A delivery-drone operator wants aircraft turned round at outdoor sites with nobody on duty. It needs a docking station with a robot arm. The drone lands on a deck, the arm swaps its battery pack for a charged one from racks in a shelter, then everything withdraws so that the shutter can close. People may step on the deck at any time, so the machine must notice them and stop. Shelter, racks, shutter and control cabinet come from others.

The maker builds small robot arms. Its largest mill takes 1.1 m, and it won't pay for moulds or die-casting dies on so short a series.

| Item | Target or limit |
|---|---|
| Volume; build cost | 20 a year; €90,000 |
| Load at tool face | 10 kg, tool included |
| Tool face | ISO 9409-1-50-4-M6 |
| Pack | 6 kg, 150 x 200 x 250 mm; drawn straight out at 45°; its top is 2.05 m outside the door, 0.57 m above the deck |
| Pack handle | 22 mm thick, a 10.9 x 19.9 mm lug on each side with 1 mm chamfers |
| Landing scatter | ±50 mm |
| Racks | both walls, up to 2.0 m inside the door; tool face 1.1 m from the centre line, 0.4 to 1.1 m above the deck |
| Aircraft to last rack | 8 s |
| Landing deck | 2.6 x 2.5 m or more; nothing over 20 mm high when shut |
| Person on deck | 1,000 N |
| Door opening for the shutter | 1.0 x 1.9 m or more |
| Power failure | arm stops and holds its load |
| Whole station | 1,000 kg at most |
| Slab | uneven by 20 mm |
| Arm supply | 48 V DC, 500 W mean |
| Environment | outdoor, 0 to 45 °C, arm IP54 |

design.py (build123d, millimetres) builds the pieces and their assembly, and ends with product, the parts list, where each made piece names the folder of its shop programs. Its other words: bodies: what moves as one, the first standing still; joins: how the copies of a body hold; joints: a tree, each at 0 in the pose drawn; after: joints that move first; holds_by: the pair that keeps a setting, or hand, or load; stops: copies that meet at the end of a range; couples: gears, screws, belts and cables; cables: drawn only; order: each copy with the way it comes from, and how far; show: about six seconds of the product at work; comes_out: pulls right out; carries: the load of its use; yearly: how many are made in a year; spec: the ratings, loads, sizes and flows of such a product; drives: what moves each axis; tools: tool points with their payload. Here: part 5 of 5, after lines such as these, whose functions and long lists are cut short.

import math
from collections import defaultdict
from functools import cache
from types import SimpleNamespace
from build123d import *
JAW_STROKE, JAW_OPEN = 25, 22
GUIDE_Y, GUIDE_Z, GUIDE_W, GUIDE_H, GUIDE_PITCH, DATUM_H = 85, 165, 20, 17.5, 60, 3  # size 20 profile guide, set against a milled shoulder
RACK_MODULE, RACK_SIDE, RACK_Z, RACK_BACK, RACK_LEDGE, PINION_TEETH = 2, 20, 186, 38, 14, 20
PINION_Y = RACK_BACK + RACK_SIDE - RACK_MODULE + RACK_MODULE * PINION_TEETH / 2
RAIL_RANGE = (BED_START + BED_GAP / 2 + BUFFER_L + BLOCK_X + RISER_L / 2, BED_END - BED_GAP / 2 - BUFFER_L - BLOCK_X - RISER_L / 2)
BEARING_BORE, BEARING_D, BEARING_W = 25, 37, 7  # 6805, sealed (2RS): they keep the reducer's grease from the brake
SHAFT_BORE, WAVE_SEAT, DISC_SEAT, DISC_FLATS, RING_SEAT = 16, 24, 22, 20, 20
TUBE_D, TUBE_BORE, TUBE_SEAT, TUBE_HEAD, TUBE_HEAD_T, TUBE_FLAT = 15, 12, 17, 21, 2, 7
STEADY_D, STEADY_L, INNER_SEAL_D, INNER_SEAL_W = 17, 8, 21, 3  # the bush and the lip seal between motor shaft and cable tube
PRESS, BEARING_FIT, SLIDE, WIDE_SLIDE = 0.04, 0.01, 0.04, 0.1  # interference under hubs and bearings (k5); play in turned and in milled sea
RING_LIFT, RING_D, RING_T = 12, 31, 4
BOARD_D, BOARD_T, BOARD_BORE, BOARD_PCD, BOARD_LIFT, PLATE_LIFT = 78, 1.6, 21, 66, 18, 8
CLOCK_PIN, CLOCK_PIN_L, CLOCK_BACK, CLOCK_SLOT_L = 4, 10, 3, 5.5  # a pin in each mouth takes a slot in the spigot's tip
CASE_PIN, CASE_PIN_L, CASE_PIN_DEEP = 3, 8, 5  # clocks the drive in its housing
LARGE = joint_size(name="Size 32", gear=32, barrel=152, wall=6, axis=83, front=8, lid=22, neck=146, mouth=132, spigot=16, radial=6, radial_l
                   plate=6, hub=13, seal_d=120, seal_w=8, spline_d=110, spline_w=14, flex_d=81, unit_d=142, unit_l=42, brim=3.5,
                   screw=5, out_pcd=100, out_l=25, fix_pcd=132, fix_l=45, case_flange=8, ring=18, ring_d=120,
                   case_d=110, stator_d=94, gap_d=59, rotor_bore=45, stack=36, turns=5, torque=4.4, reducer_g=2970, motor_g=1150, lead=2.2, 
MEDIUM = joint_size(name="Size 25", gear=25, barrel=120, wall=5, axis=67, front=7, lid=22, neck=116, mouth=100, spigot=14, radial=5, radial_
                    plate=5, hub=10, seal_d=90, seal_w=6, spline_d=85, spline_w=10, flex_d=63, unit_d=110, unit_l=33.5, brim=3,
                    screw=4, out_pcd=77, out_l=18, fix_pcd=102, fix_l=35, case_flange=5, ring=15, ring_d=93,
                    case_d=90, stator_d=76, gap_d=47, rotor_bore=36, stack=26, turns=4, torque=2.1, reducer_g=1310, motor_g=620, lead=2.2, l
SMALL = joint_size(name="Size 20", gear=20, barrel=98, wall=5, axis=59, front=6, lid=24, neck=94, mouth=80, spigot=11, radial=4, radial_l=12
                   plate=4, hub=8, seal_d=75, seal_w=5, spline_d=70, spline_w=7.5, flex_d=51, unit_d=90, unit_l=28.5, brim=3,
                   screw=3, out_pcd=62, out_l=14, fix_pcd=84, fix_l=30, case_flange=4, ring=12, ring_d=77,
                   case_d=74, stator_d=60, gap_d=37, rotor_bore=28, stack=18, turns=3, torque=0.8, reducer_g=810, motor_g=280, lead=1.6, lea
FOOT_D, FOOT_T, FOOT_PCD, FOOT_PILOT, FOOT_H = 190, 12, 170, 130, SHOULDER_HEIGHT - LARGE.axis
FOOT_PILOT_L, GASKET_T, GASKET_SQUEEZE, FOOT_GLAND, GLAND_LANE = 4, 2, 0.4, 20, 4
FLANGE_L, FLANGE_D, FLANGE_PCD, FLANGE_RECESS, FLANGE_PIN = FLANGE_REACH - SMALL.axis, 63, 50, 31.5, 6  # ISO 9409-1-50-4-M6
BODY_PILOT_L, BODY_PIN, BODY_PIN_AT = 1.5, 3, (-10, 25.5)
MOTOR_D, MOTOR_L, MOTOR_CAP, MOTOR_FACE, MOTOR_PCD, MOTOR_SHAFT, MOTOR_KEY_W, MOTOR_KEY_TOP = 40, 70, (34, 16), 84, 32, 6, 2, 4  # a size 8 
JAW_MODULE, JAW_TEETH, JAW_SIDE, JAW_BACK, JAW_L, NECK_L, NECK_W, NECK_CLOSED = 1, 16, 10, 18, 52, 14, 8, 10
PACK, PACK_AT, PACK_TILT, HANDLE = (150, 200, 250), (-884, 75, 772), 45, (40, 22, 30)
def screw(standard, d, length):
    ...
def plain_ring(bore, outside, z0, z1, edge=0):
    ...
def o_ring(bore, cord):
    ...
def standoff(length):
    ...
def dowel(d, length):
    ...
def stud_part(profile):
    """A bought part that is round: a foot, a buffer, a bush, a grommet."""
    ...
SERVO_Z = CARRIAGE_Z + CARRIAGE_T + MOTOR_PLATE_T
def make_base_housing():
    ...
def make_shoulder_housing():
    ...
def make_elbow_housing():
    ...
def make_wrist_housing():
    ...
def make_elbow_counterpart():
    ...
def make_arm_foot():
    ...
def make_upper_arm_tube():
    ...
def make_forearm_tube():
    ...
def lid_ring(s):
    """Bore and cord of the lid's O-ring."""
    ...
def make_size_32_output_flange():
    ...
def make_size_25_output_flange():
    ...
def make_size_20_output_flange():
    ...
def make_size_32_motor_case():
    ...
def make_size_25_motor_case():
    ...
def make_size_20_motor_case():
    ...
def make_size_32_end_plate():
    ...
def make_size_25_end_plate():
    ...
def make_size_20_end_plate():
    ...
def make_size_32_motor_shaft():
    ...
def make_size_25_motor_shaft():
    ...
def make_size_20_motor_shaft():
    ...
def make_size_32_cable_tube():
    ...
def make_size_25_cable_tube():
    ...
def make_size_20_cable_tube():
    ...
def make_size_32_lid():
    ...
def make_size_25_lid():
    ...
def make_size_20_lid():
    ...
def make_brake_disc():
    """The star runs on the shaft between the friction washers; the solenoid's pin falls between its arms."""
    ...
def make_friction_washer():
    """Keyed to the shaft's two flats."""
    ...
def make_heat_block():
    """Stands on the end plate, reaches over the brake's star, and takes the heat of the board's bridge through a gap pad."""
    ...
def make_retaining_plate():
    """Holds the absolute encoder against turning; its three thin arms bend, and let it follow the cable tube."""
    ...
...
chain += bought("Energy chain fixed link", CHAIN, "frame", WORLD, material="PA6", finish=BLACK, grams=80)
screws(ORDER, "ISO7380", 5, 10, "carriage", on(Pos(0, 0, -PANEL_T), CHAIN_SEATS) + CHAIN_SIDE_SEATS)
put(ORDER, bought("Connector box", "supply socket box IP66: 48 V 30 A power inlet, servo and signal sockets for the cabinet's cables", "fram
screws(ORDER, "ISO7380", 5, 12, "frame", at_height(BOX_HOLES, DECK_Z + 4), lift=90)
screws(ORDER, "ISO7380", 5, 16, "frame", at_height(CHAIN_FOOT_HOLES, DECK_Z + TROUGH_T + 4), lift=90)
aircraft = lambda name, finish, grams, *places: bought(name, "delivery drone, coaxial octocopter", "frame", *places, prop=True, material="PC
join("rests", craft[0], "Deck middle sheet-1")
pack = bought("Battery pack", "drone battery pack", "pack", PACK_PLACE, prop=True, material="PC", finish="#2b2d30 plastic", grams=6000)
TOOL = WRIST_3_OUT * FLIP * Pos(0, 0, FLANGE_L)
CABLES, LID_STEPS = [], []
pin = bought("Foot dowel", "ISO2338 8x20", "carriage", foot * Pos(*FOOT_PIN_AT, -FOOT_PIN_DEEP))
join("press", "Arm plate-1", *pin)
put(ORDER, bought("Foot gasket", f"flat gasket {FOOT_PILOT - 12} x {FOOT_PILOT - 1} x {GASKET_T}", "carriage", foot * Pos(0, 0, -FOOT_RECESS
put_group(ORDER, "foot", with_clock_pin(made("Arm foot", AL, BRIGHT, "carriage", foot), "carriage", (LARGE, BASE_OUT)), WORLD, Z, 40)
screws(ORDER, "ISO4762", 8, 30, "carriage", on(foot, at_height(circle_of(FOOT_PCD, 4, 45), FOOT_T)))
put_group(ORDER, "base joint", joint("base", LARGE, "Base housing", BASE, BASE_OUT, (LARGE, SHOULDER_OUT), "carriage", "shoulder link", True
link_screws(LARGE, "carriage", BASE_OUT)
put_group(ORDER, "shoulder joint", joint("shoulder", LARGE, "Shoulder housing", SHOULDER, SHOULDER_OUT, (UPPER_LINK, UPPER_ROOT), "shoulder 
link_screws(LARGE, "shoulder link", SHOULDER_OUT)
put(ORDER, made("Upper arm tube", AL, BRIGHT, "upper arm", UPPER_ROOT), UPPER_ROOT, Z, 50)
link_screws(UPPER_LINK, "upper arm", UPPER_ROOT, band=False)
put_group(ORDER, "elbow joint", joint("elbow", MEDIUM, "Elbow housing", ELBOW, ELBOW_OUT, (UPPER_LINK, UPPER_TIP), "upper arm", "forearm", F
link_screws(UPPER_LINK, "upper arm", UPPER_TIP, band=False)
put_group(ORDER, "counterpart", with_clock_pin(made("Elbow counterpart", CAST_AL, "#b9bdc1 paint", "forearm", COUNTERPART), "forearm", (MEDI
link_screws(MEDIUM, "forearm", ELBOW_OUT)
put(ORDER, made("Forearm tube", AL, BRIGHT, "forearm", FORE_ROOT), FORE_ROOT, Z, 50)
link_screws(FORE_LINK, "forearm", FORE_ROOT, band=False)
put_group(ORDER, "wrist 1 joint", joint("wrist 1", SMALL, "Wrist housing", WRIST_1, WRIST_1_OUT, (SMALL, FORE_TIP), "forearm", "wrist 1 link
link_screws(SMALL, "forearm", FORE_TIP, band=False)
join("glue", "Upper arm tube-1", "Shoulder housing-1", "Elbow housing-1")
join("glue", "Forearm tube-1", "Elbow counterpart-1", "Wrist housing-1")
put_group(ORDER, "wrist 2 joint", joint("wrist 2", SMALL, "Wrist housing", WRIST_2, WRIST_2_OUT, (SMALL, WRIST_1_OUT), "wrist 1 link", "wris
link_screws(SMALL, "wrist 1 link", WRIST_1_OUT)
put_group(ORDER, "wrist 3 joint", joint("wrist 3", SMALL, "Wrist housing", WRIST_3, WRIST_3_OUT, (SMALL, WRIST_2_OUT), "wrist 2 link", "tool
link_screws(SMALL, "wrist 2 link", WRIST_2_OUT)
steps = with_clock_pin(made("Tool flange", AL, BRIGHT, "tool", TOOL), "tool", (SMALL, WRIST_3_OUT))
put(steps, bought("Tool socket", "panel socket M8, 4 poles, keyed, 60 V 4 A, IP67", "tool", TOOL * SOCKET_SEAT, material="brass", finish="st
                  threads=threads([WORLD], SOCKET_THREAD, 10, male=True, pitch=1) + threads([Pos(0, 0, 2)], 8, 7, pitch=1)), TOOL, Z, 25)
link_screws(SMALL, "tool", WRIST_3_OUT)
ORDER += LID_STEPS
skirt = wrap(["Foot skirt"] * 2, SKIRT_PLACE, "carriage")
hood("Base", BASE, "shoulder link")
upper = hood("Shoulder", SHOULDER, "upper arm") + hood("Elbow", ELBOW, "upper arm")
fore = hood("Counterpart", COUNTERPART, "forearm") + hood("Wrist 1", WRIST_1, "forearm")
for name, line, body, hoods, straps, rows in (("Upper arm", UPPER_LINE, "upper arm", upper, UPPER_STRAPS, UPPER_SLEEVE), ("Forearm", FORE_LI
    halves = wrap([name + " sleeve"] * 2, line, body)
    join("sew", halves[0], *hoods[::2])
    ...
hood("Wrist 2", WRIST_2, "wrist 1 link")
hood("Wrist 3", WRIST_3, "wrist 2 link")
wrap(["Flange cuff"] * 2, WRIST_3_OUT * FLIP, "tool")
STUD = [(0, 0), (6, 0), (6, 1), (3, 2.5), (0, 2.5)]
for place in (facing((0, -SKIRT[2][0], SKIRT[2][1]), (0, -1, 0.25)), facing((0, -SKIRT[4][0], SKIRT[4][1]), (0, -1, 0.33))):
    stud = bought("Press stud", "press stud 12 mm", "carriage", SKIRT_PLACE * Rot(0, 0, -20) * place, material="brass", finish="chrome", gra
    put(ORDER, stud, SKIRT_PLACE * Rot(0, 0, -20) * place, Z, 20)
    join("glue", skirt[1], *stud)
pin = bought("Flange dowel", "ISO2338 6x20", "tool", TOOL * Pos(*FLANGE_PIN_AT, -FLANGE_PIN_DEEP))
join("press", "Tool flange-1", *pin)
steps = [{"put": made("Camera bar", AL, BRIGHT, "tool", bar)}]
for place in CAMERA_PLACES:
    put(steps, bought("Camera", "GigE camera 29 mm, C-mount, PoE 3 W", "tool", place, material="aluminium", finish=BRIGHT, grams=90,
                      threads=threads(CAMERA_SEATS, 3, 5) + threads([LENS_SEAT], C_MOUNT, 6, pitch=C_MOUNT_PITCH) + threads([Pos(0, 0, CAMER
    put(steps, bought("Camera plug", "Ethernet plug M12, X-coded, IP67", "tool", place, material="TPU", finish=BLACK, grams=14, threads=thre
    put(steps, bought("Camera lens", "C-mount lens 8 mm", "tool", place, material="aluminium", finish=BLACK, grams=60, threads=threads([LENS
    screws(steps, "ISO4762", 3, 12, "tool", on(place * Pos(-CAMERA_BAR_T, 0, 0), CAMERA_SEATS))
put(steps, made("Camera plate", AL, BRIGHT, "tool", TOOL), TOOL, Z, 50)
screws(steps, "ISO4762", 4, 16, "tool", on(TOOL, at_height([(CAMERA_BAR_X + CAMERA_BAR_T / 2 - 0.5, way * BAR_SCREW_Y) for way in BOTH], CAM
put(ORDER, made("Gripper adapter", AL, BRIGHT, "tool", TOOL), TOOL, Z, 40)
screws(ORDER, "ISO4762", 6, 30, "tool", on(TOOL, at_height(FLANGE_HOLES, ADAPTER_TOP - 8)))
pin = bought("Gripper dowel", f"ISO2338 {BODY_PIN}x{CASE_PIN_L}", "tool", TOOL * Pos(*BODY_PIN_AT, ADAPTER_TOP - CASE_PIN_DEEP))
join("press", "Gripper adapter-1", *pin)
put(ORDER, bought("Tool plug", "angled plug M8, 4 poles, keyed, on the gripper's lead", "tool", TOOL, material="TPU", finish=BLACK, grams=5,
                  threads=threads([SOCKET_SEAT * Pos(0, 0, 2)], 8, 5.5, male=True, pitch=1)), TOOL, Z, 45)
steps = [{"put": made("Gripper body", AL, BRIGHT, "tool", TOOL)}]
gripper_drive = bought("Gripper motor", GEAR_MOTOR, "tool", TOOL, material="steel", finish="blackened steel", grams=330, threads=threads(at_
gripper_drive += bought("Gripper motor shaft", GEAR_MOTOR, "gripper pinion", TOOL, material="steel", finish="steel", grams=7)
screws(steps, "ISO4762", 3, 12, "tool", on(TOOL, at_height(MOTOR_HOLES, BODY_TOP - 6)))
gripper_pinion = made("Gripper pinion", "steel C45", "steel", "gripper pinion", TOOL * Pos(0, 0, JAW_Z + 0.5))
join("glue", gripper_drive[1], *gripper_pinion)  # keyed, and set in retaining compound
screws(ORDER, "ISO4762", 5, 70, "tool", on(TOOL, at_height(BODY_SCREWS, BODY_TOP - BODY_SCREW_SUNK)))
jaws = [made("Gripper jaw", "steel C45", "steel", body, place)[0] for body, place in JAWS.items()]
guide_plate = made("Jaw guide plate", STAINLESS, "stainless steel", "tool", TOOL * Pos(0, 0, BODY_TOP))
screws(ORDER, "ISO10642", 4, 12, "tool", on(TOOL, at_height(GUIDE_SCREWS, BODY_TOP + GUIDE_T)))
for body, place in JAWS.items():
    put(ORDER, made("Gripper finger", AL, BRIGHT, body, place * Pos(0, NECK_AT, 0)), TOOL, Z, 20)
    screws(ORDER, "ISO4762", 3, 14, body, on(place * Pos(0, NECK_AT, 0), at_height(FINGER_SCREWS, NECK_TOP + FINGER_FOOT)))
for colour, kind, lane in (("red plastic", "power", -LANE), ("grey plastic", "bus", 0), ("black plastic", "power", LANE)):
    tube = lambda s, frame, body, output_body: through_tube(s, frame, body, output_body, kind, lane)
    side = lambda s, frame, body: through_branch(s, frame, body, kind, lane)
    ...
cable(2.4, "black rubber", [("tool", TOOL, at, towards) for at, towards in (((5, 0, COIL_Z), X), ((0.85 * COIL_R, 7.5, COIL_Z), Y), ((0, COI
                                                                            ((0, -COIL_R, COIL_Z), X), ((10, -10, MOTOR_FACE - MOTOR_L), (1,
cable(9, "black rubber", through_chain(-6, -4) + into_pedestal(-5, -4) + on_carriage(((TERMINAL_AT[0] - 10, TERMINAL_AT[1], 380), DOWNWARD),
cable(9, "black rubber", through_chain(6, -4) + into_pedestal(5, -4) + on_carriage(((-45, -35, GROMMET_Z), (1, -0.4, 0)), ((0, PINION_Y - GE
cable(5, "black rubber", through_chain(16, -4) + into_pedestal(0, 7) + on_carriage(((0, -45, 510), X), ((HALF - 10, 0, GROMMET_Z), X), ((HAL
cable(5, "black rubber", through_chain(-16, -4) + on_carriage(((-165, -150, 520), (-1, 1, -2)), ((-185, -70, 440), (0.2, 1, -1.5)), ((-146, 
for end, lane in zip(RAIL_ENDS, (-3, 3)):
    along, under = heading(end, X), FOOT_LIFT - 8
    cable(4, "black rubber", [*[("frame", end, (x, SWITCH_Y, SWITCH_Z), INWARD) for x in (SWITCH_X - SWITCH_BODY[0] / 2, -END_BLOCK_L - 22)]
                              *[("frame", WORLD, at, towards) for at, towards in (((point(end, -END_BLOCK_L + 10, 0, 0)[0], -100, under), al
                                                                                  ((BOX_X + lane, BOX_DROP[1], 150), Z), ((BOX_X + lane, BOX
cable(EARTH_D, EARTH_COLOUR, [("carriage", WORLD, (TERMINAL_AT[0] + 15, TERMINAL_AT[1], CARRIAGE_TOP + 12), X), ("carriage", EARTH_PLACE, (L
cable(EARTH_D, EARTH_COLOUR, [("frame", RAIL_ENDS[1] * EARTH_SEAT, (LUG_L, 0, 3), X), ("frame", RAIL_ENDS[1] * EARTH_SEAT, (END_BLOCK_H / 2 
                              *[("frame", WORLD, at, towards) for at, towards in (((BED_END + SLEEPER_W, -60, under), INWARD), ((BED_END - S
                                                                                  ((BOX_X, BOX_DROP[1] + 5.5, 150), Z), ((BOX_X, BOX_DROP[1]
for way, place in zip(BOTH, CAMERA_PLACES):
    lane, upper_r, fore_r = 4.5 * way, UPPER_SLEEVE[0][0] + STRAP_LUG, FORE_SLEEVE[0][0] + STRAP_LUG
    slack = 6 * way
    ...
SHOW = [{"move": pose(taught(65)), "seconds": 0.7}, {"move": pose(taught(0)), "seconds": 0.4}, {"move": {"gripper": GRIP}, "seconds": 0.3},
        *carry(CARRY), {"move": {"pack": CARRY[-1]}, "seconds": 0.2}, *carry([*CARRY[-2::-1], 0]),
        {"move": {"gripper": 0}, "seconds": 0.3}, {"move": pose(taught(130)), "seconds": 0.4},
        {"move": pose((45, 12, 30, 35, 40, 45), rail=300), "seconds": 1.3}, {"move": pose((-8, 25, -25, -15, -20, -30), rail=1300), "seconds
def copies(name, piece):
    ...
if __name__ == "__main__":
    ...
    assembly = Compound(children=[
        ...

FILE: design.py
        *copies("Foot gasket", plain_ring(FOOT_PILOT - 12, FOOT_PILOT - 1, 0, GASKET_T)),  # Foot gasket
        *copies("Clocking pin", dowel(CLOCK_PIN, CLOCK_PIN_L)),  # Clocking pin
        *copies("Drive dowel", dowel(CASE_PIN, CASE_PIN_L)),  # Drive dowel
        *copies("Arm foot", make_arm_foot()),  # Arm foot
        *copies("Cap screw M8x30, thread lock", screw("ISO4762", 8, 30)),  # Cap screw M8x30, thread lock
        *copies("Base housing", make_base_housing()),  # Base housing
        *copies("Size 32 motor case", make_size_32_motor_case()),  # Size 32 motor case
        *copies("Size 32 motor shaft", make_size_32_motor_shaft()),  # Size 32 motor shaft
        *copies("Steady bush", plain_ring(TUBE_D + SLIDE / 2, STEADY_D + PRESS, 0, STEADY_L, 0.2)),  # Steady bush
        *copies("Inner lip seal", inner_seal()),  # Inner lip seal
        *copies("Size 32 stator", stator(LARGE)),  # Size 32 stator
        *copies("Size 32 rotor", plain_ring(LARGE.rotor_bore, LARGE.gap_d, LARGE.stack_z, LARGE.stack_z + LARGE.stack, 0.3)),  # Size 32 rotor
        *copies("Motor bearing outer ring", plain_ring(29.2, BEARING_D, 0, BEARING_W, 0.3)),  # Motor bearing outer ring
        *copies("Motor bearing inner ring", plain_ring(BEARING_BORE, 28.8, 0, BEARING_W, 0.3)),  # Motor bearing inner ring
        *copies("Size 32 end plate", make_size_32_end_plate()),  # Size 32 end plate
        *copies("Size 32 lead bush", lead_bush(LARGE)),  # Size 32 lead bush
        *copies("Cap screw M3x12, thread lock", screw("ISO4762", 3, 12)),  # Cap screw M3x12, thread lock
        *copies("Brake disc", make_brake_disc()),  # Brake disc
        *copies("Friction washer", make_friction_washer()),  # Friction washer
        *copies("Disc spring", disc_spring()),  # Disc spring
        *copies("Circlip", circlip()),  # Circlip
        *copies("Heat block", make_heat_block()),  # Heat block
        *copies("Gap pad", gap_pad()),  # Gap pad
        *copies("Motor encoder ring", plain_ring(RING_SEAT, RING_D, 0, RING_T)),  # Motor encoder ring
        *copies("Motor encoder head", read_head()),  # Motor encoder head
        *copies("Brake solenoid", brake_solenoid()),  # Brake solenoid
        *copies("Cap screw M2.5x6, thread lock", screw("ISO4762", 2.5, 6)),  # Cap screw M2.5x6, thread lock
        *copies("Board standoff", standoff(BOARD_LIFT)),  # Board standoff
        *copies("Size 32 circular spline", circular_spline(LARGE)),  # Size 32 circular spline
        *copies("Size 32 output bearing inner ring", bearing_inner_ring(LARGE)),  # Size 32 output bearing inner ring
        *copies("Size 32 flexspline", flexspline(LARGE)),  # Size 32 flexspline
        *copies("Size 32 output bearing outer ring", bearing_outer_ring(LARGE)),  # Size 32 output bearing outer ring
        *copies("Size 32 wave generator", wave_generator(LARGE)),  # Size 32 wave generator
        *copies("Cap screw M5x45, thread lock", screw("ISO4762", 5, 45)),  # Cap screw M5x45, thread lock
        *copies("Size 32 lip seal", lip_seal(LARGE)),  # Size 32 lip seal
        *copies("Size 32 output flange", make_size_32_output_flange()),  # Size 32 output flange
        *copies("Size 32 cable tube", make_size_32_cable_tube()),  # Size 32 cable tube
        *copies("Cap screw M5x25, thread lock", screw("ISO4762", 5, 25)),  # Cap screw M5x25, thread lock
        *copies("Driver board", make_driver_board()),  # Driver board
        *copies("Plate standoff", standoff(PLATE_LIFT)),  # Plate standoff
        *copies("Absolute encoder hub", encoder_hub()),  # Absolute encoder hub
        *copies("Retaining plate", make_retaining_plate()),  # Retaining plate
        *copies("Absolute encoder", absolute_encoder()),  # Absolute encoder
        *copies("Cap screw M2x4, thread lock", screw("ISO4762", 2, 4)),  # Cap screw M2x4, thread lock
        *copies("Button screw M3x6, thread lock", screw("ISO7380", 3, 6)),  # Button screw M3x6, thread lock
        *copies("Size 32 lid", make_size_32_lid()),  # Size 32 lid
        *copies("Size 32 lid seal", o_ring(*lid_ring(LARGE))),  # Size 32 lid seal
        *copies("Cap screw M3x10, thread lock", screw("ISO4762", 3, 10)),  # Cap screw M3x10, thread lock
        *copies("Countersunk screw M6x16, thread lock", screw("ISO10642", 6, 16)),  # Countersunk screw M6x16, thread lock
        *copies("Size 32 joint band", plain_ring(LARGE.neck, LARGE.neck + 2, 1 - LARGE.spigot, LARGE.plate)),  # Size 32 joint band
        *copies("Shoulder housing", make_shoulder_housing()),  # Shoulder housing

        *copies("Upper arm tube", make_upper_arm_tube()),  # Upper arm tube
        *copies("Countersunk screw M5x16, thread lock", screw("ISO10642", 5, 16)),  # Countersunk screw M5x16, thread lock
        *copies("Elbow housing", make_elbow_housing()),  # Elbow housing
        *copies("Size 25 motor case", make_size_25_motor_case()),  # Size 25 motor case
        *copies("Size 25 motor shaft", make_size_25_motor_shaft()),  # Size 25 motor shaft
        *copies("Size 25 stator", stator(MEDIUM)),  # Size 25 stator
        *copies("Size 25 rotor", plain_ring(MEDIUM.rotor_bore, MEDIUM.gap_d, MEDIUM.stack_z, MEDIUM.stack_z + MEDIUM.stack, 0.3)),  # Size 25 rotor
        *copies("Size 25 end plate", make_size_25_end_plate()),  # Size 25 end plate
        *copies("Size 25 lead bush", lead_bush(MEDIUM)),  # Size 25 lead bush
        *copies("Size 25 circular spline", circular_spline(MEDIUM)),  # Size 25 circular spline
        *copies("Size 25 output bearing inner ring", bearing_inner_ring(MEDIUM)),  # Size 25 output bearing inner ring
        *copies("Size 25 flexspline", flexspline(MEDIUM)),  # Size 25 flexspline
        *copies("Size 25 output bearing outer ring", bearing_outer_ring(MEDIUM)),  # Size 25 output bearing outer ring
        *copies("Size 25 wave generator", wave_generator(MEDIUM)),  # Size 25 wave generator
        *copies("Cap screw M4x35, thread lock", screw("ISO4762", 4, 35)),  # Cap screw M4x35, thread lock
        *copies("Size 25 lip seal", lip_seal(MEDIUM)),  # Size 25 lip seal
        *copies("Size 25 output flange", make_size_25_output_flange()),  # Size 25 output flange
        *copies("Size 25 cable tube", make_size_25_cable_tube()),  # Size 25 cable tube
        *copies("Cap screw M4x18, thread lock", screw("ISO4762", 4, 18)),  # Cap screw M4x18, thread lock
        *copies("Size 25 lid", make_size_25_lid()),  # Size 25 lid
        *copies("Size 25 lid seal", o_ring(*lid_ring(MEDIUM))),  # Size 25 lid seal
        *copies("Elbow counterpart", make_elbow_counterpart()),  # Elbow counterpart
        *copies("Size 25 joint band", plain_ring(MEDIUM.neck, MEDIUM.neck + 2, 1 - MEDIUM.spigot, MEDIUM.plate)),  # Size 25 joint band
        *copies("Forearm tube", make_forearm_tube()),  # Forearm tube
        *copies("Wrist housing", make_wrist_housing()),  # Wrist housing
        *copies("Size 20 motor case", make_size_20_motor_case()),  # Size 20 motor case
        *copies("Size 20 motor shaft", make_size_20_motor_shaft()),  # Size 20 motor shaft
        *copies("Size 20 stator", stator(SMALL)),  # Size 20 stator
        *copies("Size 20 rotor", plain_ring(SMALL.rotor_bore, SMALL.gap_d, SMALL.stack_z, SMALL.stack_z + SMALL.stack, 0.3)),  # Size 20 rotor
        *copies("Size 20 end plate", make_size_20_end_plate()),  # Size 20 end plate
        *copies("Size 20 lead bush", lead_bush(SMALL)),  # Size 20 lead bush
        *copies("Size 20 circular spline", circular_spline(SMALL)),  # Size 20 circular spline
        *copies("Size 20 output bearing inner ring", bearing_inner_ring(SMALL)),  # Size 20 output bearing inner ring
        *copies("Size 20 flexspline", flexspline(SMALL)),  # Size 20 flexspline
        *copies("Size 20 output bearing outer ring", bearing_outer_ring(SMALL)),  # Size 20 output bearing outer ring
        *copies("Size 20 wave generator", wave_generator(SMALL)),  # Size 20 wave generator
        *copies("Cap screw M3x30, thread lock", screw("ISO4762", 3, 30)),  # Cap screw M3x30, thread lock
        *copies("Size 20 lip seal", lip_seal(SMALL)),  # Size 20 lip seal
        *copies("Size 20 output flange", make_size_20_output_flange()),  # Size 20 output flange
        *copies("Size 20 cable tube", make_size_20_cable_tube()),  # Size 20 cable tube
        *copies("Cap screw M3x14, thread lock", screw("ISO4762", 3, 14)),  # Cap screw M3x14, thread lock
        *copies("Size 20 lid", make_size_20_lid()),  # Size 20 lid
        *copies("Size 20 lid seal", o_ring(*lid_ring(SMALL))),  # Size 20 lid seal
        *copies("Size 20 joint band", plain_ring(SMALL.neck, SMALL.neck + 2, 1 - SMALL.spigot, SMALL.plate)),  # Size 20 joint band
        *copies("Tool flange", make_tool_flange()),  # Tool flange
        *copies("Tool socket", tool_socket()),  # Tool socket
        *copies("Tool plug", tool_plug()),  # Tool plug
        *copies("Foot skirt", make_foot_skirt()),  # Foot skirt
        *copies("Base hood left", make_base_hood_left()),  # Base hood left
        *copies("Base hood right", make_base_hood_right()),  # Base hood right
        *copies("Shoulder hood left", make_shoulder_hood_left()),  # Shoulder hood left
        *copies("Shoulder hood right", make_shoulder_hood_right()),  # Shoulder hood right
        *copies("Elbow hood left", make_elbow_hood_left()),  # Elbow hood left
        *copies("Elbow hood right", make_elbow_hood_right()),  # Elbow hood right
        *copies("Counterpart hood left", make_counterpart_hood_left()),  # Counterpart hood left
        *copies("Counterpart hood right", make_counterpart_hood_right()),  # Counterpart hood right
        *copies("Wrist 1 hood left", make_wrist_1_hood_left()),  # Wrist 1 hood left
        *copies("Wrist 1 hood right", make_wrist_1_hood_right()),  # Wrist 1 hood right
        *copies("Upper arm sleeve", make_upper_arm_sleeve()),  # Upper arm sleeve
        *copies("Upper arm cable strap", cable_strap(UPPER_SLEEVE[0][0])),  # Upper arm cable strap
        *copies("Forearm sleeve", make_forearm_sleeve()),  # Forearm sleeve
        *copies("Forearm cable strap", cable_strap(FORE_SLEEVE[0][0])),  # Forearm cable strap
        *copies("Wrist 2 hood left", make_wrist_2_hood_left()),  # Wrist 2 hood left
        *copies("Wrist 2 hood right", make_wrist_2_hood_right()),  # Wrist 2 hood right
        *copies("Wrist 3 hood left", make_wrist_3_hood_left()),  # Wrist 3 hood left
        *copies("Wrist 3 hood right", make_wrist_3_hood_right()),  # Wrist 3 hood right
        *copies("Flange cuff", make_flange_cuff()),  # Flange cuff
        *copies("Press stud", stud_part(STUD)),  # Press stud
        *copies("Flange dowel", dowel(FLANGE_PIN, 20)),  # Flange dowel
        *copies("Camera bar", make_camera_bar()),  # Camera bar
        *copies("Camera", camera()),  # Camera
        *copies("Camera plug", camera_plug()),  # Camera plug
        *copies("Camera lens", lens()),  # Camera lens
        *copies("Camera plate", make_camera_plate()),  # Camera plate
        *copies("Cap screw M4x16, thread lock", screw("ISO4762", 4, 16)),  # Cap screw M4x16, thread lock
        *copies("Gripper adapter", make_gripper_adapter()),  # Gripper adapter
        *copies("Gripper dowel", dowel(BODY_PIN, CASE_PIN_L)),  # Gripper dowel
        *copies("Cap screw M6x30, thread lock", screw("ISO4762", 6, 30)),  # Cap screw M6x30, thread lock
        *copies("Gripper body", make_gripper_body()),  # Gripper body
        *copies("Gripper motor", gripper_motor()),  # Gripper motor
        *copies("Gripper motor shaft", gripper_motor_shaft()),  # Gripper motor shaft
        *copies("Gripper pinion", make_gripper_pinion()),  # Gripper pinion
        *copies("Cap screw M5x70, thread lock", screw("ISO4762", 5, 70)),  # Cap screw M5x70, thread lock
        *copies("Gripper jaw", make_gripper_jaw()),  # Gripper jaw
        *copies("Jaw guide plate", make_jaw_guide_plate()),  # Jaw guide plate
        *copies("Gripper finger", make_gripper_finger()),  # Gripper finger
    ])

RAIL_TURN, JAW_TURN = math.degrees(2 / (RACK_MODULE * PINION_TEETH)), math.degrees(1 / JAW_PITCH_X)  # degrees of each pinion for a millimetre
JAW_RANGE = [-JAW_OPEN, JAW_STROKE - JAW_OPEN]
product = {
    "name": "Drone docking station with a six-axis robot arm on a rail, outdoor",
    "yearly": 20,
    "pieces": PIECES,
    "bodies": BODIES,
    "joins": JOINS,
    "joints": [
        {"name": "rail", "type": "slide", "on": "frame", "moves": "carriage", "at": [0, 0, GUIDE_Z + GUIDE_H], "axis": X, "range": RAIL_RANGE},
        {"name": "rail pinion", "type": "hinge", "on": "carriage", "moves": "rail pinion", "at": [0, PINION_Y, SERVO_Z], "axis": Z},
        *JOINTS,  # base, shoulder and the first two wrists have the joints' own ranges; with the jacket and the camera cables on, they are used to half a turn each way
        {"name": "gripper", "type": "slide", "on": "tool", "moves": "first jaw", "at": point(TOOL, NECK_X, 0, JAW_Z + JAW_SIDE / 2), "axis": heading(TOOL, Y), "range": JAW_RANGE},
        {"name": "gripper pinion", "type": "hinge", "on": "tool", "moves": "gripper pinion", "at": point(TOOL, 0, 0, MOTOR_FACE), "axis": heading(TOOL, Z)},
        {"name": "second jaw", "type": "slide", "on": "tool", "moves": "second jaw", "at": point(TOOL, -NECK_X, 0, JAW_Z + JAW_SIDE / 2), "axis": heading(TOOL, (0, -1, 0)), "range": JAW_RANGE},
        {"name": "pack", "type": "slide", "on": "frame", "moves": "pack", "at": PACK_AT, "axis": heading(PACK_PLACE, Z), "range": [0, PACK[2] + 10], "comes_out": True, "after": {"base": -30},
         "holds_by": "hand"},
    ],
    "stops": [{"joint": "rail", "at": RAIL_RANGE[0], "between": ["Carriage riser-1", "Rail buffer-1"]}, {"joint": "rail", "at": RAIL_RANGE[1], "between": ["Carriage riser-4", "Rail buffer-3"]},
              *[{"joint": name, "at": at, "between": [jaw, *guide_plate]} for name, jaw in zip(("gripper", "second jaw"), jaws) for at in JAW_RANGE],
              {"joint": "pack", "at": 0, "between": [*pack, "Aircraft shell-1"]}],
    "couples": [{"follows": "rail pinion", "drive": "rail", "ratio": -RAIL_TURN, "between": pinion + rack}, *COUPLES,
                {"follows": "gripper pinion", "drive": "gripper", "ratio": JAW_TURN, "between": gripper_pinion + jaws[:1]},
                {"follows": "second jaw", "drive": "gripper pinion", "ratio": 1 / JAW_TURN, "between": jaws[1:] + gripper_pinion}],
    "drives": [{"joint": "rail", "by": servo, "rated": 1000, "peak": 3000, "speed": 600, "brake": True}, *DRIVES,
               {"joint": "gripper", "by": gripper_drive, "rated": 300, "peak": 600, "speed": 50, "brake": True}],
    "carries": [{"on": ["Deck middle sheet-1"], "newtons": 1000}],  # a person on the deck
    "tools": [{"on": "Tool flange-1", "at": point(TOOL, 0, 0, 0), "payload_kg": 10}],
    # Arm: 48 V, 15 A (30 A peak) from the cabinet, which holds its slow 15 A fuse and the brake chopper; the controller keeps the six joints together within that.
    # It goes by box, chain, terminal block and the foot's gland, then from board to board through the hollow shafts, to the tool's socket and the gripper's actuator.
    # A size 32 joint draws 11.5 A at its rated torque and full speed, with 8.5 A in its phases (21 A at peak torque).
    # The grey cable beside it carries the CAN pair and the stop lines A and B, each 48 V, 5 mA from the cabinet's safety relay.
    # Supply cable and terminal block: plus, minus, earth, CAN high and low, stop A and B. The stop lines end on the last board; the tool's socket has plus, minus and the CAN pair.
    # On each driver board: the motor's three phases (orange), 12 V to the brake solenoid (blue), 5 V and signals of both encoders (white).
    # Rail servo: three phases 230 V 4 A, brake 24 V and encoder in one hybrid cable from its own driver in the cabinet, on the mains.
    # 24 V, 2 A: both safety scanners and both limit switches, to the cabinet's safety inputs. Cameras: 48 V PoE on the green cables.
    # Earth: a core of the supply cable to the terminal block and on to the carriage plate's lug, and a lead from the box to the rail's lug.
    # The stop button is on the cabinet. The drives brake to rest, and within half a second its relay opens the 48 V contactor, the servo's safe torque off and both stop lines.
    # Line A shuts off each board's 12 V, and with it gate drivers and brake; line B opens a second switch in the brake's circuit. Neither needs the board's controller.
    # If the power fails at speed, the pins catch the stars, and these slip until the arm stands.
    "cables": CABLES,
    "order": ORDER,
    "show": SHOW,
    # The mass is an estimate: arm 36 kg, tool 2, pedestal 25, rail 115, deck and door 680, aircraft 21.
    # Volts and watts are the arm's mean draw; the 750 W rail servo has its own mains driver.
    # IP54 holds for the arm. The cameras and the jaws' ways are open: between swaps the robot waits in the shelter, which is left out
    "spec": {"grams": 880000, "volts": 48, "watts": 500, "ip": 54, "use": "outdoor", "celsius": [0, 45], "mates": [["Tool flange-1", "PCD 50"]]},
}
